**Kick-off: cuticle nipper with case**

Nail technicians need a small hand-held nipper for trimming dead skin around the nail, and a case to carry it in. They use it all day, often in wet gloves, and wash and sterilise it between clients.

We plan 50,000 sets a year.

**The nipper**
- At most 120 mm long when shut, 80 mm across the handles when open, and 40 g.
- The cutting edge is 5 to 8 mm long and its points open at least 6 mm.
- Its underside lies flat on the skin while the middle of the grip stays at least 30 mm above it.
- The closed edges are nowhere more than 0.01 mm apart.
- A cut that resists with 30 N at the points takes at most 15 N at mid-grip.
- It reopens by itself. Closing it empty takes 3 to 10 N at mid-grip.
- A hard squeeze of 80 N at mid-grip, even on empty jaws, does no lasting damage.
- It withstands steam at 134 °C and dry heat at 180 °C. Clippings rinse out.
- It can be resharpened and still close.

**The case**
- It fits a kit compartment of 160 x 100 x 22 mm.
- It stays shut when carried, and opens without tools.
- Inside, the points stay at least 3 mm from everything.
- Between cuts the nipper lies on the closed case, which must be soft there.
- It is not sterilised.

**Our shop**

We make manicure instruments. The toolroom can take on only one new set of heavy dies for this model, and the sewing room has only flat-bed machines.

## Design

**What the hand and the skin ask for**

Three load cases matter. A normal cut puts 30 N on the points. A hard squeeze puts 80 N on each grip with nothing between the jaws. The return spring is worked at every cut, all day.

The underside must lie flat while the hand stays clear, so the skin face slopes. Mid-grip is about 76 mm behind the points when shut but only 71 mm when open, and the handle is 8 mm deep there. A 30° slope lifts its underside at least 71 × sin 30° − 4 × cos 30° = 32 mm. At 25° it would be 26 mm, which is too low.

**Edges that meet, not pass**

Scissor blades pass each other at different heights, so only one could lie on the skin. I let two edges butt on the centre line, each formed by the skin face and a 40° bevel. They span 6 mm seen from above, or 6 / cos 30° = 6.9 mm along the slope.

Butting edges rarely touch along their whole length at once. Each is turned 0.03°, so the points meet first and the heels stand 2 × 6.9 × sin 0.03° = 0.007 mm apart. The slender jaws then give and close the heels. A turn of 0.15° would be easier to gauge, but would leave 0.036 mm. In a cut the edges are the only closing stop. The joint's shoulders keep a gap, so the edges still meet after honing.

**How long a jaw, how wide a swing**

The points stand 19.2 mm from the pivot and the hand presses with a 57 mm lever. The cut takes 30 × 19.2 / 57 = 10 N, plus up to 4 N for the spring. Jaws of 25 mm would need 13 + 4 = 17 N, over the limit. Jaws of 12 mm would open only 4.4 mm at the same swing. With 19.2 mm, a swing of 21° opens the points 2 × 19.2 × sin 10.5° = 7 mm and the handles to 70 mm.

**A joint that keeps the edges level**

A box joint, with one half passing through a slot in the other, guides well, but one half must be opened and closed hot around its mate, which is skilled work. A plain lap with a small screw head is easy to make but lets the jaws tip. With 0.03 mm of play under a 6 mm head, the points could step by 0.03 × 19.2 / 6 = 0.1 mm.

I take the lap and make the rivet's head into the second cheek. It is 12 mm long, which halves that step to 0.05 mm. That is still too much, so rivets are paired with necks to 0.005 mm of play, for a step of 0.005 × 19.2 / 12 = 0.008 mm. The joint is 6.4 mm thick: a 3.2 mm bottom cheek, a 1.8 mm neck, and the head flush on top. The rivet's 4.97 mm journal stands on the bottom cheek and is 1.805 mm long, so riveting cannot pinch the neck. The 3.01 mm tail is pressed into a 3.00 mm hole, and its end is spread into an oblong countersink that stops it turning.

In the hard squeeze the journal carries most if the heels take the load and the grip posts none: 80 × 57 / 13.2 = 345 N there, and 345 + 80 = 425 N on the journal. Over 5 × 1.6 mm that is 53 MPa.

A nose under the upper half runs in a notch of the bottom cheek, and the notch's end is the opening stop.

**Opening again without rubbing**

A coil at the pivot would trap dirt where rinsing is hardest. A single leaf would rub along the opposite handle and take the whole deflection alone. Two leaves share it. The tab of one sits in an eye of the other, and this hinge moves toward the jaws as the handles close.

Each leaf is 0.6 mm thick and about 54 mm long, and narrows from 7 mm at the root to 3.5 mm. With 4° of preload its tip deflects about 7.9 mm over 38 mm free, so the strain is 1.5 × 0.6 × 7.9 / 38² = 0.49%. One leaf doing both jobs would see about 1%, too much for the strip.

Leaves of 0.5 mm with 34 mm free would ask for only 2.7 to 3.2 N at mid-grip, and might miss the lower limit of 3 N. These take (0.6 / 0.5)³ × (34 / 38)³ = 1.24 times the force, or 3.3 to 4.0 N.

**Posts for the hard squeeze**

With the edges as the only stop, 80 N on empty jaws would put 345 N on the heels. So a 3 mm post stands in each handle behind the leaf, pressed 1.8 mm deep, and the two point at each other. They are cut from 304 rod, which a file can still shorten.

The handles flex in a cut, and the posts must not meet then. I estimate that they near each other by 0.04 mm per newton at mid-grip, so the 15 N a cut may need uses 0.6 mm of their 1 mm gap. They meet at about 25 N and carry some two thirds of the rest, 37 N. The heels then take (80 × 57 − 37 × 71) / 13.2 = 146 N.

**One forging for both halves**

Only one set of heavy dies is available, so both halves start as the same drop forging. It is alike above and below a flat parting, with 6° of draft, and one half is simply turned over. The die also forms the beads and the scallops, 0.55 mm deep, that hold a wet glove.

The steel is 420 stainless hardened to about 53 HRC, because it must hold an edge and survive sterilising. Joint, jaws and leaf seats are milled soft, and the fits are ground after hardening. Inside corners in the milled outlines take a 1.6 mm cutter radius. Grooves along the lap's shoulders let the wheel run out and give each root a 1 mm radius.

The rivet is 420 too, cold headed, hardened at head and journal, and ground. The leaves are stamped from 301 spring strip. Two M2 x 3 stainless pan head screws are bought, with a locking patch that bears 180 °C. They engage about 2.4 mm of thread.

**A wallet that takes the tool open**

A latch would let the nipper travel shut, but it is one more thing to wash, and the compartment has room for the 70 mm open width. A moulded shell would need a second heavy tool. A wallet needs only cutting dies and straight seams, which suit flat-bed machines.

One sheet of 0.5 mm leather wraps three 2 mm card boards and lines them. It folds at both long sides, and two flaps overlap underneath. A bought 12 x 2 mm magnet sits in each flap, and the pair is 1.2 mm apart when shut. An 8 mm foam inlay holds the tool by its grips. A 1.5 mm pad makes the soft face. The stack is three 3 mm walls, 0.2 mm between the flaps, 8 mm of inlay and the pad: 18.7 mm.

**Order of assembly**

1. Pair a rivet with the upper half's neck, to 0.005 mm of play. Lay the upper half on the lower one, press the rivet through and spread its tail.
2. Polish the pair, grind both skin faces in one pass with the jaws shut and the neck pressed flat on the bottom cheek, then hone the bevels. With the neck tilted, the points could step twice as far. Gauge the turn of the edges with the jaws pressed shut, which takes up the journal's slack. Fixed errors of the joint then do not reach the edges, though its play still does.
3. Screw in the eyed leaf. Put the other leaf's tab through the eye and screw that leaf down. The screws face the opposite handle, so this takes a short or offset driver.
4. Press a post into each handle, and file their ends until 1 mm is left between them with the jaws shut.
5. Glue pad and magnets to the boards, wrap the cover, sew it flat, glue in the inlay and fold.

**Check against the brief**

- Length, width, mass: met, at 105.6 mm, 70 mm and about 35 g (4.5 cm³ of steel).
- Edge and opening: met, at 6.9 mm and 7 mm.
- Grip above the skin: met, 32 mm with the jaws open.
- Edges within 0.01 mm: not shown yet, with 0.007 mm at the heels at first touch and a step of up to 0.008 mm at the points. The heels can step 0.0055 mm too, at right angles to their gap, which makes √(0.007² + 0.0055²) = 0.009 mm in all and leaves almost nothing for errors in the turn. Its tolerance has to be worked out. The turn and the play both cost gauging time, and whether production holds them is to be tested.
- Hand force for a 30 N cut: up to 10 + 4 = 14 N before friction; to be tested.
- Self-opening, 3 to 10 N: the estimate is 3.3 to 4.0 N; to be tested.
- 80 N squeeze: missed at the honed edges. The posts bring the load on the heels from 345 N down to about 146 N, but the apex still flattens and dulls; how much is to be tested. What flat the apex needs to bear that load, and whether it then still cuts skin, has to be worked out. Behind the joint the handle is 3.1 x 4.8 mm, with a section modulus near 5.2 mm³: 80 × 41 / 5.2 = 630 MPa if the posts took nothing. Local compression may reach 1,200 MPa against a yield near 1,400; to be tested.
- Sterilising: every piece of the nipper is stainless; to be tested. The joint is unsealed and needs a drop of oil.
- Rinsing: a window 2.4 mm wide behind the heels opens the hollow; to be tested.
- Resharpening: met at the joint, since its shoulders still have a gap when the edges meet. The narrowest is about 0.5 mm, 11 mm behind the pivot, so the heels can close another 0.5 × 13.2 / 11 = 0.6 mm, but the grip posts must be filed back after each honing.
- Wet grip: to be tested, and with it whether the posts can pinch a glove.
- Case size: met, 140 x 89 x 18.7 mm.
- Points in the case: met, about 4 mm from the linings and more from the foam.
- Case staying shut: to be tested. It opens by hand, but must be turned over first.
- Soft rest: met by the pad.
- 50,000 sets a year: not shown. That is about 4,200 a month, each paired, gauged and filed by hand, and the time this takes has to be worked out.

The leaves have little margin against fatigue. They are screwed in, so they can be replaced, but that doesn't settle it. How many cuts they last must be worked out and tested before release; if too few, they must become longer and wider.

The model below still lacks an apex that bears the hard squeeze. The nipper can't be released without it.

design.py (build123d, millimetres) builds the pieces and their assembly, and ends with product, the parts list, where each made piece names the folder of its shop programs. Its other words: bodies: what moves as one, the first standing still; joins: how the copies of a body hold; joints: a tree, each at 0 in the pose drawn; after: joints that move first; lifted: off the floor for this move; stops: copies that meet at the end of a range; loops: pins that close a linkage; order: each copy with the way it comes from, and how far; show: about six seconds of the product at work; set: formed after fitting; in_place: wound, tied or threaded where it sits; limbs: a latch, tab or flap that bends as part of its piece; yearly: how many are made in a year; spec: the ratings, loads, sizes and flows of such a product.

FILE: design.py
"""Cuticle nipper with a double leaf spring, lying open on its wallet. The rivet's wide head is the top cheek of its lap joint."""
from functools import cache
from math import cos, radians, tan

from build123d import *


# Each half is built shut: pivot at the origin, jaw toward +y, the forging's parting at z = 0.
SWING = 21
DRAFT, CORNER_R, ROUNDNESS = 6, 2, 0.36  # narrow sections are rounded by this share of their width
INSIDE_R = 1.6  # inside corners take the cutter's radius
PAST = 6  # how far a cut reaches to be clear of the head

# Joint
JOINT_W, JOINT_T = 8.4, 6.4
RECESS_Z, PLAY, END_PLAY = 1.8, 0.03, 0.005  # the neck reaches from the lap at z = 0 to the recess; its play round the journal and, paired, between the cheeks
CHEEK_D, RECESS_D = 12, 12.3
THROAT_Y, CROTCH_X, CROTCH_Y, NECK_Y = 8.2, -0.2, -9.9, -14.3
CROTCH_END = (-0.5, NECK_Y)
FINGER_SLANT, SHOULDER_SLANT, FRONT_Y, REAR_Y = 28, 24, 8.8, -10.8  # the shoulders keep a gap, so that only the edges meet
ROOT_R, RELIEF_W, RELIEF = 1, 3, 0.1  # a groove along each shoulder rounds its root and lets the wheel run out
NOSE_X, NOSE_R, NOTCH_X = 0.9, 0.5, 0.1  # a nose braces the upper jaw from below, in a notch of the bottom cheek
STOP_AT, STOP_SLANT, STOP_CHAMFER = 2.8, 10, 1  # the end of that notch is the opening stop
BORE_D, TAIL_D, TIGHT, LEAD_IN = 5, 3, 0.01, 0.2  # the rivet's journal, and its tail with a press fit
SINK_D, SINK_RUN = 4, 0.8  # an oblong countersink keys the tail's spread end

# Jaw
TIP_Y, HEEL_Y, HEEL_SLANT, WINDOW_X = 19.2, 13.2, 45, 1.2
DEPTH = 8  # over the heels and over the grips
FLANK = [(0.1, TIP_Y), (2.7, 15.3), (4.1, 9.5)]
BACK = [(5.5, 3.3), (13, 2), (TIP_Y + 0.5, 0)]  # y and z
SKIN_SLOPE, WEDGE, EDGE_STOCK = 30, 40, 0.1  # skin face and bevel meet in a sharp edge, from point to heel
EDGE_SET = 0.03  # degrees: the points meet first, and a light squeeze closes the edges back to the heels
BEVEL_W, BEVEL_H, BEVEL_FAN = 0.5, 1, 4  # the hone's side runs free in the hollow, and out through the window
BOWL_R, BOWL = 3, (-0.8, 11.9, -0.8)
TROUGH = [(2.9, (-0.8, 12.3, -0.85)), (1.7, (-0.8, 19.4, 1.65))]  # radius and centre at each end

# Forged head: y, from x, to x, depth
HEAD = [(NECK_Y + 0.2, -3.9, -0.9, 4.8), *[(y, -JOINT_W / 2, JOINT_W / 2, JOINT_T) for y in (-8, 5)],
        (9.5, -3.9, 3.9, 7), (12, -3.8, 3.8, DEPTH), (19.5, -2.2, 2.2, 5), (20.5, -1.2, 1.2, 2.4)]

# Handle: its inner line is a neck arc, a straight shank and a bow
NECK_X, NECK_R = -0.8, 9
SHANK_ANGLE, SHANK_L, BOW_R, BOW_ANGLE = 25, 31, 49, 48.5
HANDLE = [(0.2, 3.1, 4.8), (2, 3.1, 4.8), (4, 3.1, 4.9), (7, 3.2, 5), (11, 3.3, 5.2), (17, 3.4, 5.7), (23, 3.4, 6.4),
          (30, 3.6, 7.2), (37, 3.9, 7.8), (44, 4, DEPTH), (51, 3.7, DEPTH), (58, 3.3, 7.6), (65, 2.9, 6.7), (70, 2.5, 5.5),
          (73.5, 1.9, 4), (75.2, 1.4, 2.8), (76, 0.9, 1.4)]  # distance along, thickness, depth
BEADS, BEAD_L, BEAD_H = (0, 23.3), 1.6, 0.2
SCALLOPS, SCALLOP_AT, SCALLOP_PITCH = 6, 29.6, 6.7
SCALLOP_R, SCALLOP_DEEP, WAVE_R, WAVE_DEEP = 2.5, 0.55, 6, 0.35
SEAT_R = BOW_R + 0.25

# Leaves and their screws, ISO 7045 M2 x 0.4
SCREW_AT, SCREW_D, SCREW_L, SCREW_HEAD, SCREW_HEAD_H = 47.8, 2, 3, 4, 1.6
SCREW_DOME_R, CROSS = 1, (2, 0.5, 1.8)  # cross recess
LEAF_T, LEAF_FROM, ROOT_ANGLE, LEAF_FLAT, KNEE_R, KNEE_ANGLE, OVERLAP = 0.6, 58.3, 16, 1, 25, 28.5, 1.7
LEAF_W, BLADE_W, BLADE_L = 7, 3.5, 16  # a leaf narrows from root to blade, so that it bends evenly
LEAF_HOLE, LEAF_END_R, PUNCH_R = 2.2, 3, 0.25
TAB_W, EYE_W, EYE_L, EYE_FROM = 1.5, 1.8, 1.3, -0.6  # the tab and the eye begin just short of the crossing
EYED_TIP = [(OVERLAP, BLADE_W / 2)]
TABBED_TIP = [(EYE_FROM, BLADE_W / 2), (EYE_FROM, TAB_W / 2), (OVERLAP, TAB_W / 2)]
PRELOAD, FLEX = 4, 11  # degrees: bent further than it sits, and pressed back as the jaws shut
POST_AT, POST_D, POST_IN, POST_GAP = 63.1, 3, 1.8, 1  # a post in each handle; the gap between them closes only in a hard squeeze

CASE_W, CASE_L, CASE_Y, FOLD_R = 89, 140, -33, 4
LEATHER_T, CARD_T, PAD_T, BUTT = 0.5, 2, 1.5, 0.2
WALL = CARD_T + 2 * LEATHER_T  # the leather is turned over the boards and lines them
FLAP_Z = WALL + BUTT  # two flaps overlap underneath
CASE_T = FLAP_Z + DEPTH + 2 * WALL
SEAM_Y, STITCH, NEEDLE_D, THREAD_D = CASE_L / 2 - 4, 5, 1.2, 0.5
SEAM_T, FURROW_R = 1.4, 3  # beyond the boards the seams draw the leather together, and leave a rolled edge
BOARD, PAD, INLAY = (78, 127, 2), (72, 112, 14), (81, 127, 2)  # width, length and corner radius
PILLOW = [(0, (80, 127, 3)), (1.1, PAD), (PAD_T, (64, 97, 25))]  # height and outline of the padded face
MAGNET_D, MAGNET_HOLE, MAGNET_AT = 12, 12.2, (-29, 15)  # one in each flap, away from the steel, keeps the wallet shut
# The nest holds the open nipper by its grips; the points lie free, with room for finger and thumb beside the joint
NEST_SIDE, NEST_R = [(20, 57), (20, 1.5), (31, -14), (35.5, -27), (35.5, -51)], 3
NEST = NEST_SIDE + [(-x, y) for x, y in NEST_SIDE[::-1]]

FROM_BASE, FROM_TOP = [(Align.CENTER, Align.CENTER, end) for end in (Align.MIN, Align.MAX)]


def rise(run, angle):
    return run * tan(radians(angle))


def slant(x, y, angle):
    """The point at x on the line that crosses the middle at y."""
    return x, y + rise(x, angle)


def stop_line(side, wall, angle, radius):
    """A face of the opening stop on that side, and the wall that runs from it to the window."""
    face = [slant(side * x, STOP_AT / cos(radians(angle)), side * angle) for x in (PAST, wall)]
    return FilletPolyline(*face, (side * wall, THROAT_Y + 2), radius=radius)


# The milled outlines of a half whose jaw lies at +x; each runs with the metal on its right.
with BuildLine() as jaw_line:
    window = FilletPolyline(*[slant(x, THROAT_Y, FINGER_SLANT) for x in (-PAST, WINDOW_X)],
                            *[slant(x, HEEL_Y, -HEEL_SLANT) for x in (WINDOW_X, -EDGE_STOCK)], radius=INSIDE_R)
    Polyline(window @ 1, (-EDGE_STOCK, TIP_Y), FLANK[0])
    ThreePointArc(*FLANK)
crotch = FilletPolyline(slant(PAST, CROTCH_Y, FINGER_SLANT), (CROTCH_X, CROTCH_Y), CROTCH_END, radius=INSIDE_R)
front_shoulder = Line(*[slant(x, FRONT_Y, -SHOULDER_SLANT) for x in (PAST, -PAST)])
rear_shoulder = Line(*[slant(x, REAR_Y, -SHOULDER_SLANT) for x in (-PAST, PAST)])
nose = stop_line(1, NOSE_X, STOP_SLANT + SWING, NOSE_R)
notch = stop_line(-1, NOTCH_X, STOP_SLANT, INSIDE_R)
stop_edge = notch.edges().sort_by(Axis.X)[0]
sink_line = Line((0, -SINK_RUN / 2), (0, SINK_RUN / 2))
back = ThreePointArc(*BACK)

SKIN_FACE = Location((0, TIP_Y, 0), (SKIN_SLOPE, 0, 0))
BEVEL_FACE = SKIN_FACE * Rot(Z=EDGE_SET) * Rot(Y=-WEDGE) * Rot(Z=BEVEL_FAN) * Pos(X=BEVEL_W)

with BuildLine() as spine:
    neck = JernArc((NECK_X, NECK_Y), (0, -1), NECK_R, -SHANK_ANGLE)
    shank = Line(neck @ 1, neck @ 1 + (neck % 1) * SHANK_L)
    bow = JernArc(shank @ 1, shank % 1, BOW_R, BOW_ANGLE)


def station(along):
    """The plane across the handle at that distance; x points outward from the inner line."""
    line = spine.wire()
    way = line % (along / line.length)
    return Plane(line @ (along / line.length), x_dir=way.rotate(Axis.Z, -90), z_dir=way)


def handle_size(along):
    """Thickness and depth of the handle between two rows."""
    a, b = next(rows for rows in zip(HANDLE, HANDLE[1:]) if rows[1][0] >= along)
    return [u + (v - u) * (along - a[0]) / (b[0] - a[0]) for u, v in zip(a[1:], b[1:])]


def seat(along):
    """The plane that touches the leaf's seat there; z points away from the handle."""
    out = station(along).x_dir
    return Plane(bow.arc_center + out * SEAT_R, x_dir=(0, 0, 1), z_dir=-out)


# The middle of a leaf: a root in the handle's curve, a knee, and a blade that crosses the other leaf
with BuildLine() as leaf_line:
    start, way = seat(LEAF_FROM).offset(LEAF_T / 2).origin, -station(LEAF_FROM).z_dir
    foot = Line(start - way * LEAF_FLAT, start)
    root = JernArc(start, way, SEAT_R - LEAF_T / 2, -ROOT_ANGLE)
    flat = Line(root @ 1, root @ 1 + (root % 1) * LEAF_FLAT)
    knee = JernArc(flat @ 1, flat % 1, KNEE_R, -KNEE_ANGLE)
    CROSSING = Plane.YZ.rotated((0, 0, SWING / 2)).intersect(Axis(knee @ 1, knee % 1))
    blade = Line(knee @ 1, CROSSING + (knee % 1) * OVERLAP)
BLADE_FACE = Plane(CROSSING, x_dir=blade % 1, z_dir=(blade % 1).rotate(Axis.Z, 90))


def section(plane, x0, x1, depth):
    """A forged section: draft both ways from the parting, and round corners."""
    with BuildSketch(plane) as sketch:
        with Locations(((x0 + x1) / 2, depth / 4)):
            Trapezoid(x1 - x0, depth / 2, 90 - DRAFT)
        fillet(sketch.vertices().group_by(Axis.Y)[-1], min(CORNER_R, ROUNDNESS * (x1 - x0)))
        mirror(about=Plane.XZ)
    return sketch.sketch


def waste(line, *corners, on=Plane.XY):
    """What is cut away between a line and some corners beside it."""
    with BuildSketch(on) as sketch:
        with BuildLine():
            add(line)
            Polyline(line @ 1, *corners, line @ 0)
        make_face()
    return sketch.sketch


@cache
def forging():
    """One forging serves both halves: head with a blunt nose, handle, beads, scallops and waves."""
    with BuildPart() as part:
        loft([section(Plane.XZ.offset(-y), *row) for y, *row in HEAD], ruled=True)
        loft([section(station(along), 0, *row) for along, *row in HANDLE])
        for along in BEADS:
            thick, depth = handle_size(along)
            loft([section(station(along).offset(shift), -up, thick + up, depth + 2 * up)
                  for shift, up in ((-BEAD_L / 2, -BEAD_H), (0, BEAD_H), (BEAD_L / 2, -BEAD_H))])
        for i in range(SCALLOPS):
            along = SCALLOP_AT + i * SCALLOP_PITCH
            with Locations(station(along)), GridLocations(0, handle_size(along)[1] + 2 * (SCALLOP_R - SCALLOP_DEEP), 1, 2):
                Cylinder(SCALLOP_R, 2 * PAST, rotation=(0, 90, 0), mode=Mode.SUBTRACT)
        for i in range(SCALLOPS + 1):
            along = SCALLOP_AT + (i - 0.5) * SCALLOP_PITCH
            with Locations(station(along)), Locations((handle_size(along)[0] + WAVE_R - WAVE_DEEP, 0)), Locations(Rot(X=90), Rot(X=-90)):
                Cone(WAVE_R, WAVE_R + rise(PAST, DRAFT), PAST, align=FROM_BASE, mode=Mode.SUBTRACT)
    return part.part


@cache
def arm():
    """What the halves share: the finished jaw, the crotch, the leaf's seat, its tapped hole and the hole for the post."""
    with BuildPart() as part:
        add(forging())
        ahead = TIP_Y + PAST
        extrude(waste(jaw_line.wire(), (PAST, ahead), (-PAST, ahead)), PAST, both=True, mode=Mode.SUBTRACT)
        extrude(waste(crotch, (PAST, NECK_Y)), PAST, both=True, mode=Mode.SUBTRACT)
        extrude(waste(back, (ahead, PAST), (0, PAST), on=Plane.YZ), PAST, both=True, mode=Mode.SUBTRACT)
        with Locations(SKIN_FACE):
            Box(2 * PAST, 3 * PAST, PAST, align=FROM_TOP, mode=Mode.SUBTRACT)
        # The hollow: a bowl, and a trough from it to the point
        with BuildSketch(Plane(BOWL, x_dir=(1, 0, 0), z_dir=(0, -1, 0))), Locations((0, PAST / 2)):
            SlotCenterToCenter(PAST, 2 * BOWL_R, rotation=90)
            split(bisect_by=Plane.ZY)
        revolve(axis=Axis(BOWL, (0, 0, 1)), mode=Mode.SUBTRACT)
        for radius, (x, y, z) in TROUGH:
            with BuildSketch(Plane.XZ.offset(-y)), Locations((x, z + PAST / 2)):
                SlotCenterToCenter(PAST, 2 * radius, rotation=90)
        loft(ruled=True, mode=Mode.SUBTRACT)
        with Locations(BEVEL_FACE):
            Box(PAST, 4 * PAST, BEVEL_H, align=(Align.MAX, Align.CENTER, Align.MIN), mode=Mode.SUBTRACT)
        with Locations(bow.arc_center):
            Cylinder(SEAT_R, 2 * PAST, mode=Mode.SUBTRACT)
        with Locations(seat(SCREW_AT)):
            Hole(SCREW_D / 2, PAST)  # tapped M2 right through
        with Locations(seat(POST_AT)):
            Hole(POST_D / 2, POST_IN)
    return part.part


def half(side, shoulder, *corners):
    """An arm with the lap for the other half, cut from above (1) or below (-1) between that shoulder and the rear one."""
    lap = offset(waste(shoulder, *corners, rear_shoulder @ 0, rear_shoulder @ 1), -RELIEF_W / 2)
    with BuildPart() as part:
        add(arm())
        extrude(lap, PAST, dir=(0, 0, side), mode=Mode.SUBTRACT)
        for line in (shoulder, rear_shoulder):
            with BuildSketch(Plane(line @ 0, x_dir=(0, 0, 1), z_dir=line % 0)), Locations((side * (PAST / 2 - RELIEF), -RELIEF_W / 2)):
                RectangleRounded(PAST, RELIEF_W, ROOT_R)
            sweep(path=line, mode=Mode.SUBTRACT)
    return part.part


def vee(face, line, width):
    """What a countersink cuts into a face along a line."""
    with BuildPart() as part:
        with BuildSketch(face):
            SlotArc(line, width)
        extrude(amount=-0.48 * width, taper=45)
    return part.part


def rivet_tail(diameter):
    """The tail, spread flush into the countersink of the bottom cheek."""
    with BuildPart() as part:
        Cylinder(diameter / 2, JOINT_T / 2, align=FROM_TOP)
        add(vee(-Plane.XY.offset(-JOINT_T / 2), sink_line, SINK_D))
    return part.part


def make_upper_half():
    with BuildPart() as part:
        add(half(-1, nose, (-PAST, (nose @ 1).Y)))
        with Locations((0, 0, RECESS_Z)):
            Cylinder(RECESS_D / 2, PAST, align=FROM_BASE, mode=Mode.SUBTRACT)
            CounterSinkHole(BORE_D / 2, BORE_D / 2 + LEAD_IN, PAST, 90)
    return part.part


def make_lower_half():
    with BuildPart() as part:
        add(half(1, front_shoulder))
        extrude(waste(notch, (-PAST, (notch @ 1).Y)), PAST, both=True, mode=Mode.SUBTRACT)
        add(vee(Plane.XY, stop_edge, 2 * STOP_CHAMFER), mode=Mode.SUBTRACT)  # clears the root of the nose
        add(rivet_tail(TAIL_D), mode=Mode.SUBTRACT)
        CounterSinkHole(TAIL_D / 2, TAIL_D / 2 + LEAD_IN, PAST, 90)
        mirror(about=Plane.YZ, mode=Mode.REPLACE)
    return part.part


def make_cheek_rivet():
    """Its head is the top cheek; the journal stands on the bottom cheek, and its length sets the neck's play."""
    with BuildPart() as part:
        extrude(section(Plane.XZ, -JOINT_W / 2, JOINT_W / 2, JOINT_T), CHEEK_D, both=True)
        with Locations((0, 0, RECESS_Z + END_PLAY)):
            Cylinder(CHEEK_D / 2, PAST, align=FROM_BASE, mode=Mode.INTERSECT)
        Cylinder((BORE_D - PLAY) / 2, RECESS_Z + END_PLAY, align=FROM_BASE)
        add(rivet_tail(TAIL_D + TIGHT))
        for step in part.faces().filter_by(Plane.XY).sort_by(Axis.Z)[1:3]:
            fillet(step.inner_wires()[0].edges(), LEAD_IN)
    return part.part


def leaf(tip):
    """A leaf with a round, pierced root and tapered sides, which end in these corners."""
    wide = BLADE_FACE.to_local_coords(flat @ 0.5).X
    with BuildLine() as side:
        FilletPolyline((wide, LEAF_W / 2), (-BLADE_L, BLADE_W / 2), *tip, (OVERLAP, 0), radius=PUNCH_R)
    with BuildPart() as part:
        with BuildSketch(Plane(foot @ 0, x_dir=(0, 0, 1), z_dir=foot % 0)):
            Rectangle(LEAF_W, LEAF_T)
        sweep(path=leaf_line.wire())
        fillet(part.edges().group_by(SortBy.LENGTH)[0].sort_by(Axis.Y)[:2], LEAF_END_R)
        with Locations(seat(SCREW_AT)):
            Hole(LEAF_HOLE / 2, 2 * LEAF_T)
        scrap = extrude(waste(side.wire(), (PAST, 0), (PAST, LEAF_W), on=BLADE_FACE), PAST, both=True, mode=Mode.SUBTRACT)
        mirror(scrap, about=Plane.XY, mode=Mode.SUBTRACT)
    return part.part


def make_eyed_leaf():
    with BuildPart() as part:
        add(leaf(EYED_TIP))
        with BuildSketch(BLADE_FACE), Locations((EYE_FROM + EYE_L / 2, 0)):
            RectangleRounded(EYE_L, EYE_W, PUNCH_R)
        extrude(amount=LEAF_T, both=True, mode=Mode.SUBTRACT)
    return part.part


def make_tabbed_leaf():
    return leaf(TABBED_TIP)


def make_grip_post():
    """A rod pressed into the handle, its end filed parallel to the middle."""
    with BuildPart() as part:
        with Locations(seat(POST_AT).offset(-POST_IN)):
            Cylinder((POST_D + TIGHT) / 2, 4 * PAST, align=FROM_BASE)
        with Locations((-POST_GAP / 2, seat(POST_AT).origin.Y)):
            Box(4 * PAST, 4 * PAST, 2 * PAST, align=(Align.MIN, Align.CENTER, Align.CENTER), mode=Mode.SUBTRACT)
    return part.part


def make_leaf_screw():
    with BuildPart() as part:
        Cylinder(SCREW_HEAD / 2, SCREW_HEAD_H, align=FROM_BASE)
        fillet(part.edges().sort_by(Axis.Z)[-1], SCREW_DOME_R)
        Cylinder(SCREW_D / 2, SCREW_L, align=FROM_TOP)
        with Locations((0, 0, SCREW_HEAD_H)), PolarLocations(0, 2, angular_range=180):
            Box(*CROSS, mode=Mode.SUBTRACT)
    return part.part


def wrap(inset, short):
    """A line round the wallet, that far under its outside and short of its ends: outer flap, side, face, side, inner flap."""
    x, end, top = CASE_W / 2 - inset, BOARD[0] / 2 + LEATHER_T - short, CASE_T - inset
    with BuildLine(Plane.XZ, mode=Mode.PRIVATE) as line:
        FilletPolyline((-end, inset), (x, inset), (x, top), (-x, top), (-x, FLAP_Z + inset), (end, FLAP_Z + inset), radius=FOLD_R - inset)
    return line.wire()


def across(path, at=0):
    return Plane(path @ at, x_dir=(0, 1, 0), z_dir=path % at)


def wallet(inset):
    """The wallet's folded wall as a solid, that far under its surface: rolled edges, seam furrows and padded face."""
    path = wrap(WALL / 2, inset)
    with BuildPart() as part:
        with BuildSketch(across(path)):
            SlotOverall(CASE_L - 2 * inset, WALL - 2 * inset)
            with GridLocations(2 * SEAM_Y, SEAM_T + 2 * FURROW_R, 2, 2):
                Circle(FURROW_R + inset, mode=Mode.SUBTRACT)
        sweep(path=path)
        for height, size in PILLOW:
            with BuildSketch(Plane.XY.offset(CASE_T + height - inset)):
                RectangleRounded(*size)
        loft()
    return part.part


def make_case_cover():
    path = wrap(WALL, 0)
    with BuildPart() as part:
        add(wallet(0))
        add(wallet(LEATHER_T), mode=Mode.SUBTRACT)
        with BuildSketch(across(path)):
            Rectangle(BUTT, WALL)
        sweep(path=path, mode=Mode.SUBTRACT)
    return part.part


def panel(size, thickness):
    with BuildPart() as part:
        with BuildSketch():
            RectangleRounded(*size)
        extrude(amount=thickness)
    return part.part


def make_case_core():
    return panel(BOARD, CARD_T)


def make_flap_core():
    with BuildPart() as part:
        add(make_case_core())
        with Locations(MAGNET_AT):
            Hole(MAGNET_HOLE / 2)
    return part.part


def make_case_pad():
    return panel(PAD, PAD_T)


def make_case_inlay():
    with BuildPart() as part:
        add(panel(INLAY, DEPTH))
        with BuildSketch() as nest:
            Polygon(*NEST, align=None)
            fillet(nest.vertices(), NEST_R)
        extrude(amount=DEPTH, both=True, mode=Mode.SUBTRACT)
    return part.part


def make_magnet():
    with BuildPart() as part:
        Cylinder(MAGNET_D / 2, CARD_T, align=FROM_BASE)
    return part.part


def make_seam():
    """Machine lock stitch: a thread in the furrow of each side; the two dip in and link at every stitch"""
    middle = wrap(WALL / 2, WALL)
    count = round(middle.length / STITCH)
    with BuildPart() as part:
        for side in (-1, 1):
            path = wrap((WALL + side * SEAM_T) / 2, WALL)
            with BuildSketch(across(path)):
                Circle(THREAD_D / 2)
            sweep(path=path)
        with Locations([across(middle, (i + 0.5) / count) for i in range(count)]):
            Cylinder(THREAD_D / 3, SEAM_T, rotation=(90, 0, 0))
            with GridLocations(0, SEAM_T + NEEDLE_D - THREAD_D / 2, 1, 2):
                Cylinder(NEEDLE_D / 2, NEEDLE_D, rotation=(0, 90, 0), mode=Mode.SUBTRACT)
    return part.part


CASE = Pos(Y=CASE_Y)
FACE = CASE * Pos(Z=CASE_T - LEATHER_T) * Rot(Y=180)  # the three boards; z points into the wallet

FLAPS = [CASE * Pos(Z=z + LEATHER_T) for z in (FLAP_Z, 0)]
PIVOT = Pos(Z=CASE_T + PAD_T + DEPTH / 2)
UPPER, LOWER = PIVOT * Rot(Z=-SWING / 2), PIVOT * Rot(Z=SWING / 2)
LEFT, RIGHT = UPPER, LOWER * Rot(Y=180)  # the two handles
SCREWS = [side * seat(SCREW_AT).offset(LEAF_T + SCREW_HEAD**2 / (8 * SEAT_R)).location for side in (LEFT, RIGHT)]

if __name__ == "__main__":
    screw, post, seam, flap, magnet = make_leaf_screw(), make_grip_post(), make_seam(), make_flap_core(), make_magnet()
    assembly = Compound(children=[
        LOWER * make_lower_half(),  # Lower half-1
        UPPER * make_upper_half(),  # Upper half-1
        LOWER * make_cheek_rivet(),  # Cheek rivet-1
        LEFT * make_eyed_leaf(),  # Eyed leaf-1
        RIGHT * make_tabbed_leaf(),  # Tabbed leaf-1
        *[place * screw for place in SCREWS],  # Leaf screw
        *[side * post for side in (LEFT, RIGHT)],  # Grip post
        CASE * make_case_cover(),  # Case cover-1
        FACE * make_case_core(),  # Case core-1
        FACE * Pos(Z=-PAD_T) * make_case_pad(),  # Case pad-1
        FACE * Pos(Z=CARD_T + LEATHER_T) * make_case_inlay(),  # Case inlay-1
        *[place * flap for place in FLAPS],  # Flap core
        *[place * Pos(*MAGNET_AT) * magnet for place in FLAPS],  # Magnet
        *[CASE * Pos(Y=y) * seam for y in (SEAM_Y, -SEAM_Y)],  # Seam
    ])

STEEL = {"material": "stainless steel 420", "finish": "stainless steel"}
SPRINGY = {"material": "stainless spring steel 301", "finish": "stainless steel", "flexible": True}
product = {
    "name": "Cuticle nipper with case",
    "yearly": 50000,

    "pieces": {
        "Lower half": {"folder": "lower_half", **STEEL},
        "Upper half": {"folder": "upper_half", **STEEL},
        "Cheek rivet": {"folder": "cheek_rivet", **STEEL, "set": True},
        "Eyed leaf": {"folder": "eyed_leaf", **SPRINGY},
        "Tabbed leaf": {"folder": "tabbed_leaf", **SPRINGY},
        # The screws come with a locking patch that bears 180 C; named by their standard alone
        "Leaf screw": {"bought": f"ISO7045 M{SCREW_D}x{SCREW_L}", "material": "stainless steel 304", "finish": "stainless steel"},
        "Grip post": {"folder": "grip_post", "material": "stainless steel 304", "finish": "stainless steel", "set": True},
        "Case cover": {"folder": "case_cover", "material": "leather", "finish": "#17171a leather"},
        "Case core": {"folder": "case_core", "material": "card", "finish": "#17171a card"},
        "Flap core": {"folder": "flap_core", "material": "card", "finish": "#17171a card"},
        "Case pad": {"folder": "case_pad", "material": "foam", "finish": "#17171a foam"},
        "Case inlay": {"folder": "case_inlay", "material": "foam", "finish": "#17171a foam"},
        "Magnet": {"bought": f"MAGNET {MAGNET_D}x{CARD_T}"},
        "Seam": {"bought": f"polyester sewing thread {THREAD_D}", "material": "polyester thread", "finish": "#17171a fabric"},
    },
    "bodies": {"lower": ["Lower half-1", "Cheek rivet-1", "Tabbed leaf-1", "Leaf screw-2", "Grip post-2"],
               "upper": ["Upper half-1", "Eyed leaf-1", "Leaf screw-1", "Grip post-1"]},
    "joins": [["Cheek rivet-1", "Lower half-1", "stake"], ["Lower half-1", "Case cover-1", "rests"],
              ["Grip post-1", "Upper half-1", "stake"], ["Grip post-2", "Lower half-1", "stake"],
              *[[copy, "Case cover-1", "glue"] for copy in ("Case core-1", "Flap core-1", "Flap core-2", "Case inlay-1")],
              ["Case pad-1", "Case core-1", "glue"], ["Magnet-1", "Flap core-1", "glue"], ["Magnet-2", "Flap core-2", "glue"],
              ["Seam-1", "Case cover-1", "sew"], ["Seam-2", "Case cover-1", "sew"]],
    "joints": [{"name": "squeeze", "type": "hinge", "on": "lower", "moves": "upper",
                "at": PIVOT.position, "axis": [0, 0, 1], "range": [0, SWING]}],
    "stops": [{"joint": "squeeze", "at": end, "between": ["Upper half-1", "Lower half-1"]} for end in (0, SWING)],
    "limbs": [*[{"name": name, "of": copy, "box": [knee @ 0.5 - (1, 0, LEAF_W), blade @ 1 + (1, 1, LEAF_W)],
                 "at": (side * Pos(knee @ 0.5)).position, "axis": Plane(side).z_dir, "range": [0, FLEX]}
                for name, copy, side in (("eye", "Eyed leaf-1", LEFT), ("tab", "Tabbed leaf-1", RIGHT))],
              *[{"name": name, "of": "Case cover-1", "with": [f"Flap core-{n}", f"Magnet-{n}"], "lifted": True, "after": after,
                 "box": [[FOLD_R - CASE_W / 2, -CASE_L, z - BUTT / 2], [CASE_W / 2 - FOLD_R, CASE_L, z + WALL + BUTT / 2]],
                 "at": [side * (CASE_W - WALL) / 2, CASE_Y, z + WALL / 2], "axis": [0, -side, 0], "range": [0, 180]}
                for name, n, z, side, after in (("outer flap", 2, 0, 1, {}), ("inner flap", 1, FLAP_Z, -1, {"outer flap": 180}))]],
    "loops": [{"between": ["eye", "tab"], "at": (LEFT * Pos(CROSSING)).position, "axis": [0, 0, 1]}],
    "order": [{"put": ["Case core-1", "Flap core-1", "Flap core-2"]},
              {"put": ["Case pad-1", "Magnet-1", "Magnet-2"], "from": [0, 0, 1], "travel": CARD_T},
              {"put": ["Case cover-1"], "in_place": "wound"},  # wrapped round the boards
              {"put": ["Seam-1", "Seam-2"], "in_place": "threaded"},
              {"put": ["Case inlay-1"], "from": [0, 1, 0], "travel": CASE_L},
              {"group": "nipper", "steps": [
                  {"put": ["Lower half-1"]},
                  {"put": ["Upper half-1"], "from": [0, 0, 1], "travel": 12},
                  {"put": ["Cheek rivet-1"], "from": [0, 0, 1], "travel": 12},
                  {"put": ["Eyed leaf-1"], "from": Plane(SCREWS[0]).z_dir, "travel": 8},
                  {"put": ["Leaf screw-1"], "from": Plane(SCREWS[0]).z_dir, "travel": 8},
                  {"put": ["Tabbed leaf-1"], "from": [-1, -1.3, 0], "travel": 8},  # tab first, then sprung onto its seat
                  {"put": ["Leaf screw-2"], "from": Plane(SCREWS[1]).z_dir, "travel": 8},
                  *[{"put": [f"Grip post-{n}"], "from": Plane(side * seat(POST_AT).location).z_dir, "travel": 8}
                    for n, side in ((1, LEFT), (2, RIGHT))]]},
              {"put": ["@nipper"], "from": [0, 0, 1], "travel": 20}],
    # A hard squeeze at mid-grip, and the torque of a 30 N cut at the points
    "spec": {"loads": [{"joint": "squeeze", "newtons": 80}],
             "work": [{"drive": "squeeze", "by": "hand", "out": "squeeze", "travel": SWING, "newtons": 30 * TIP_Y}]},
    "show": [{"move": {"squeeze": angle}, "seconds": 1} for angle in (SWING, 0) * 3],
}
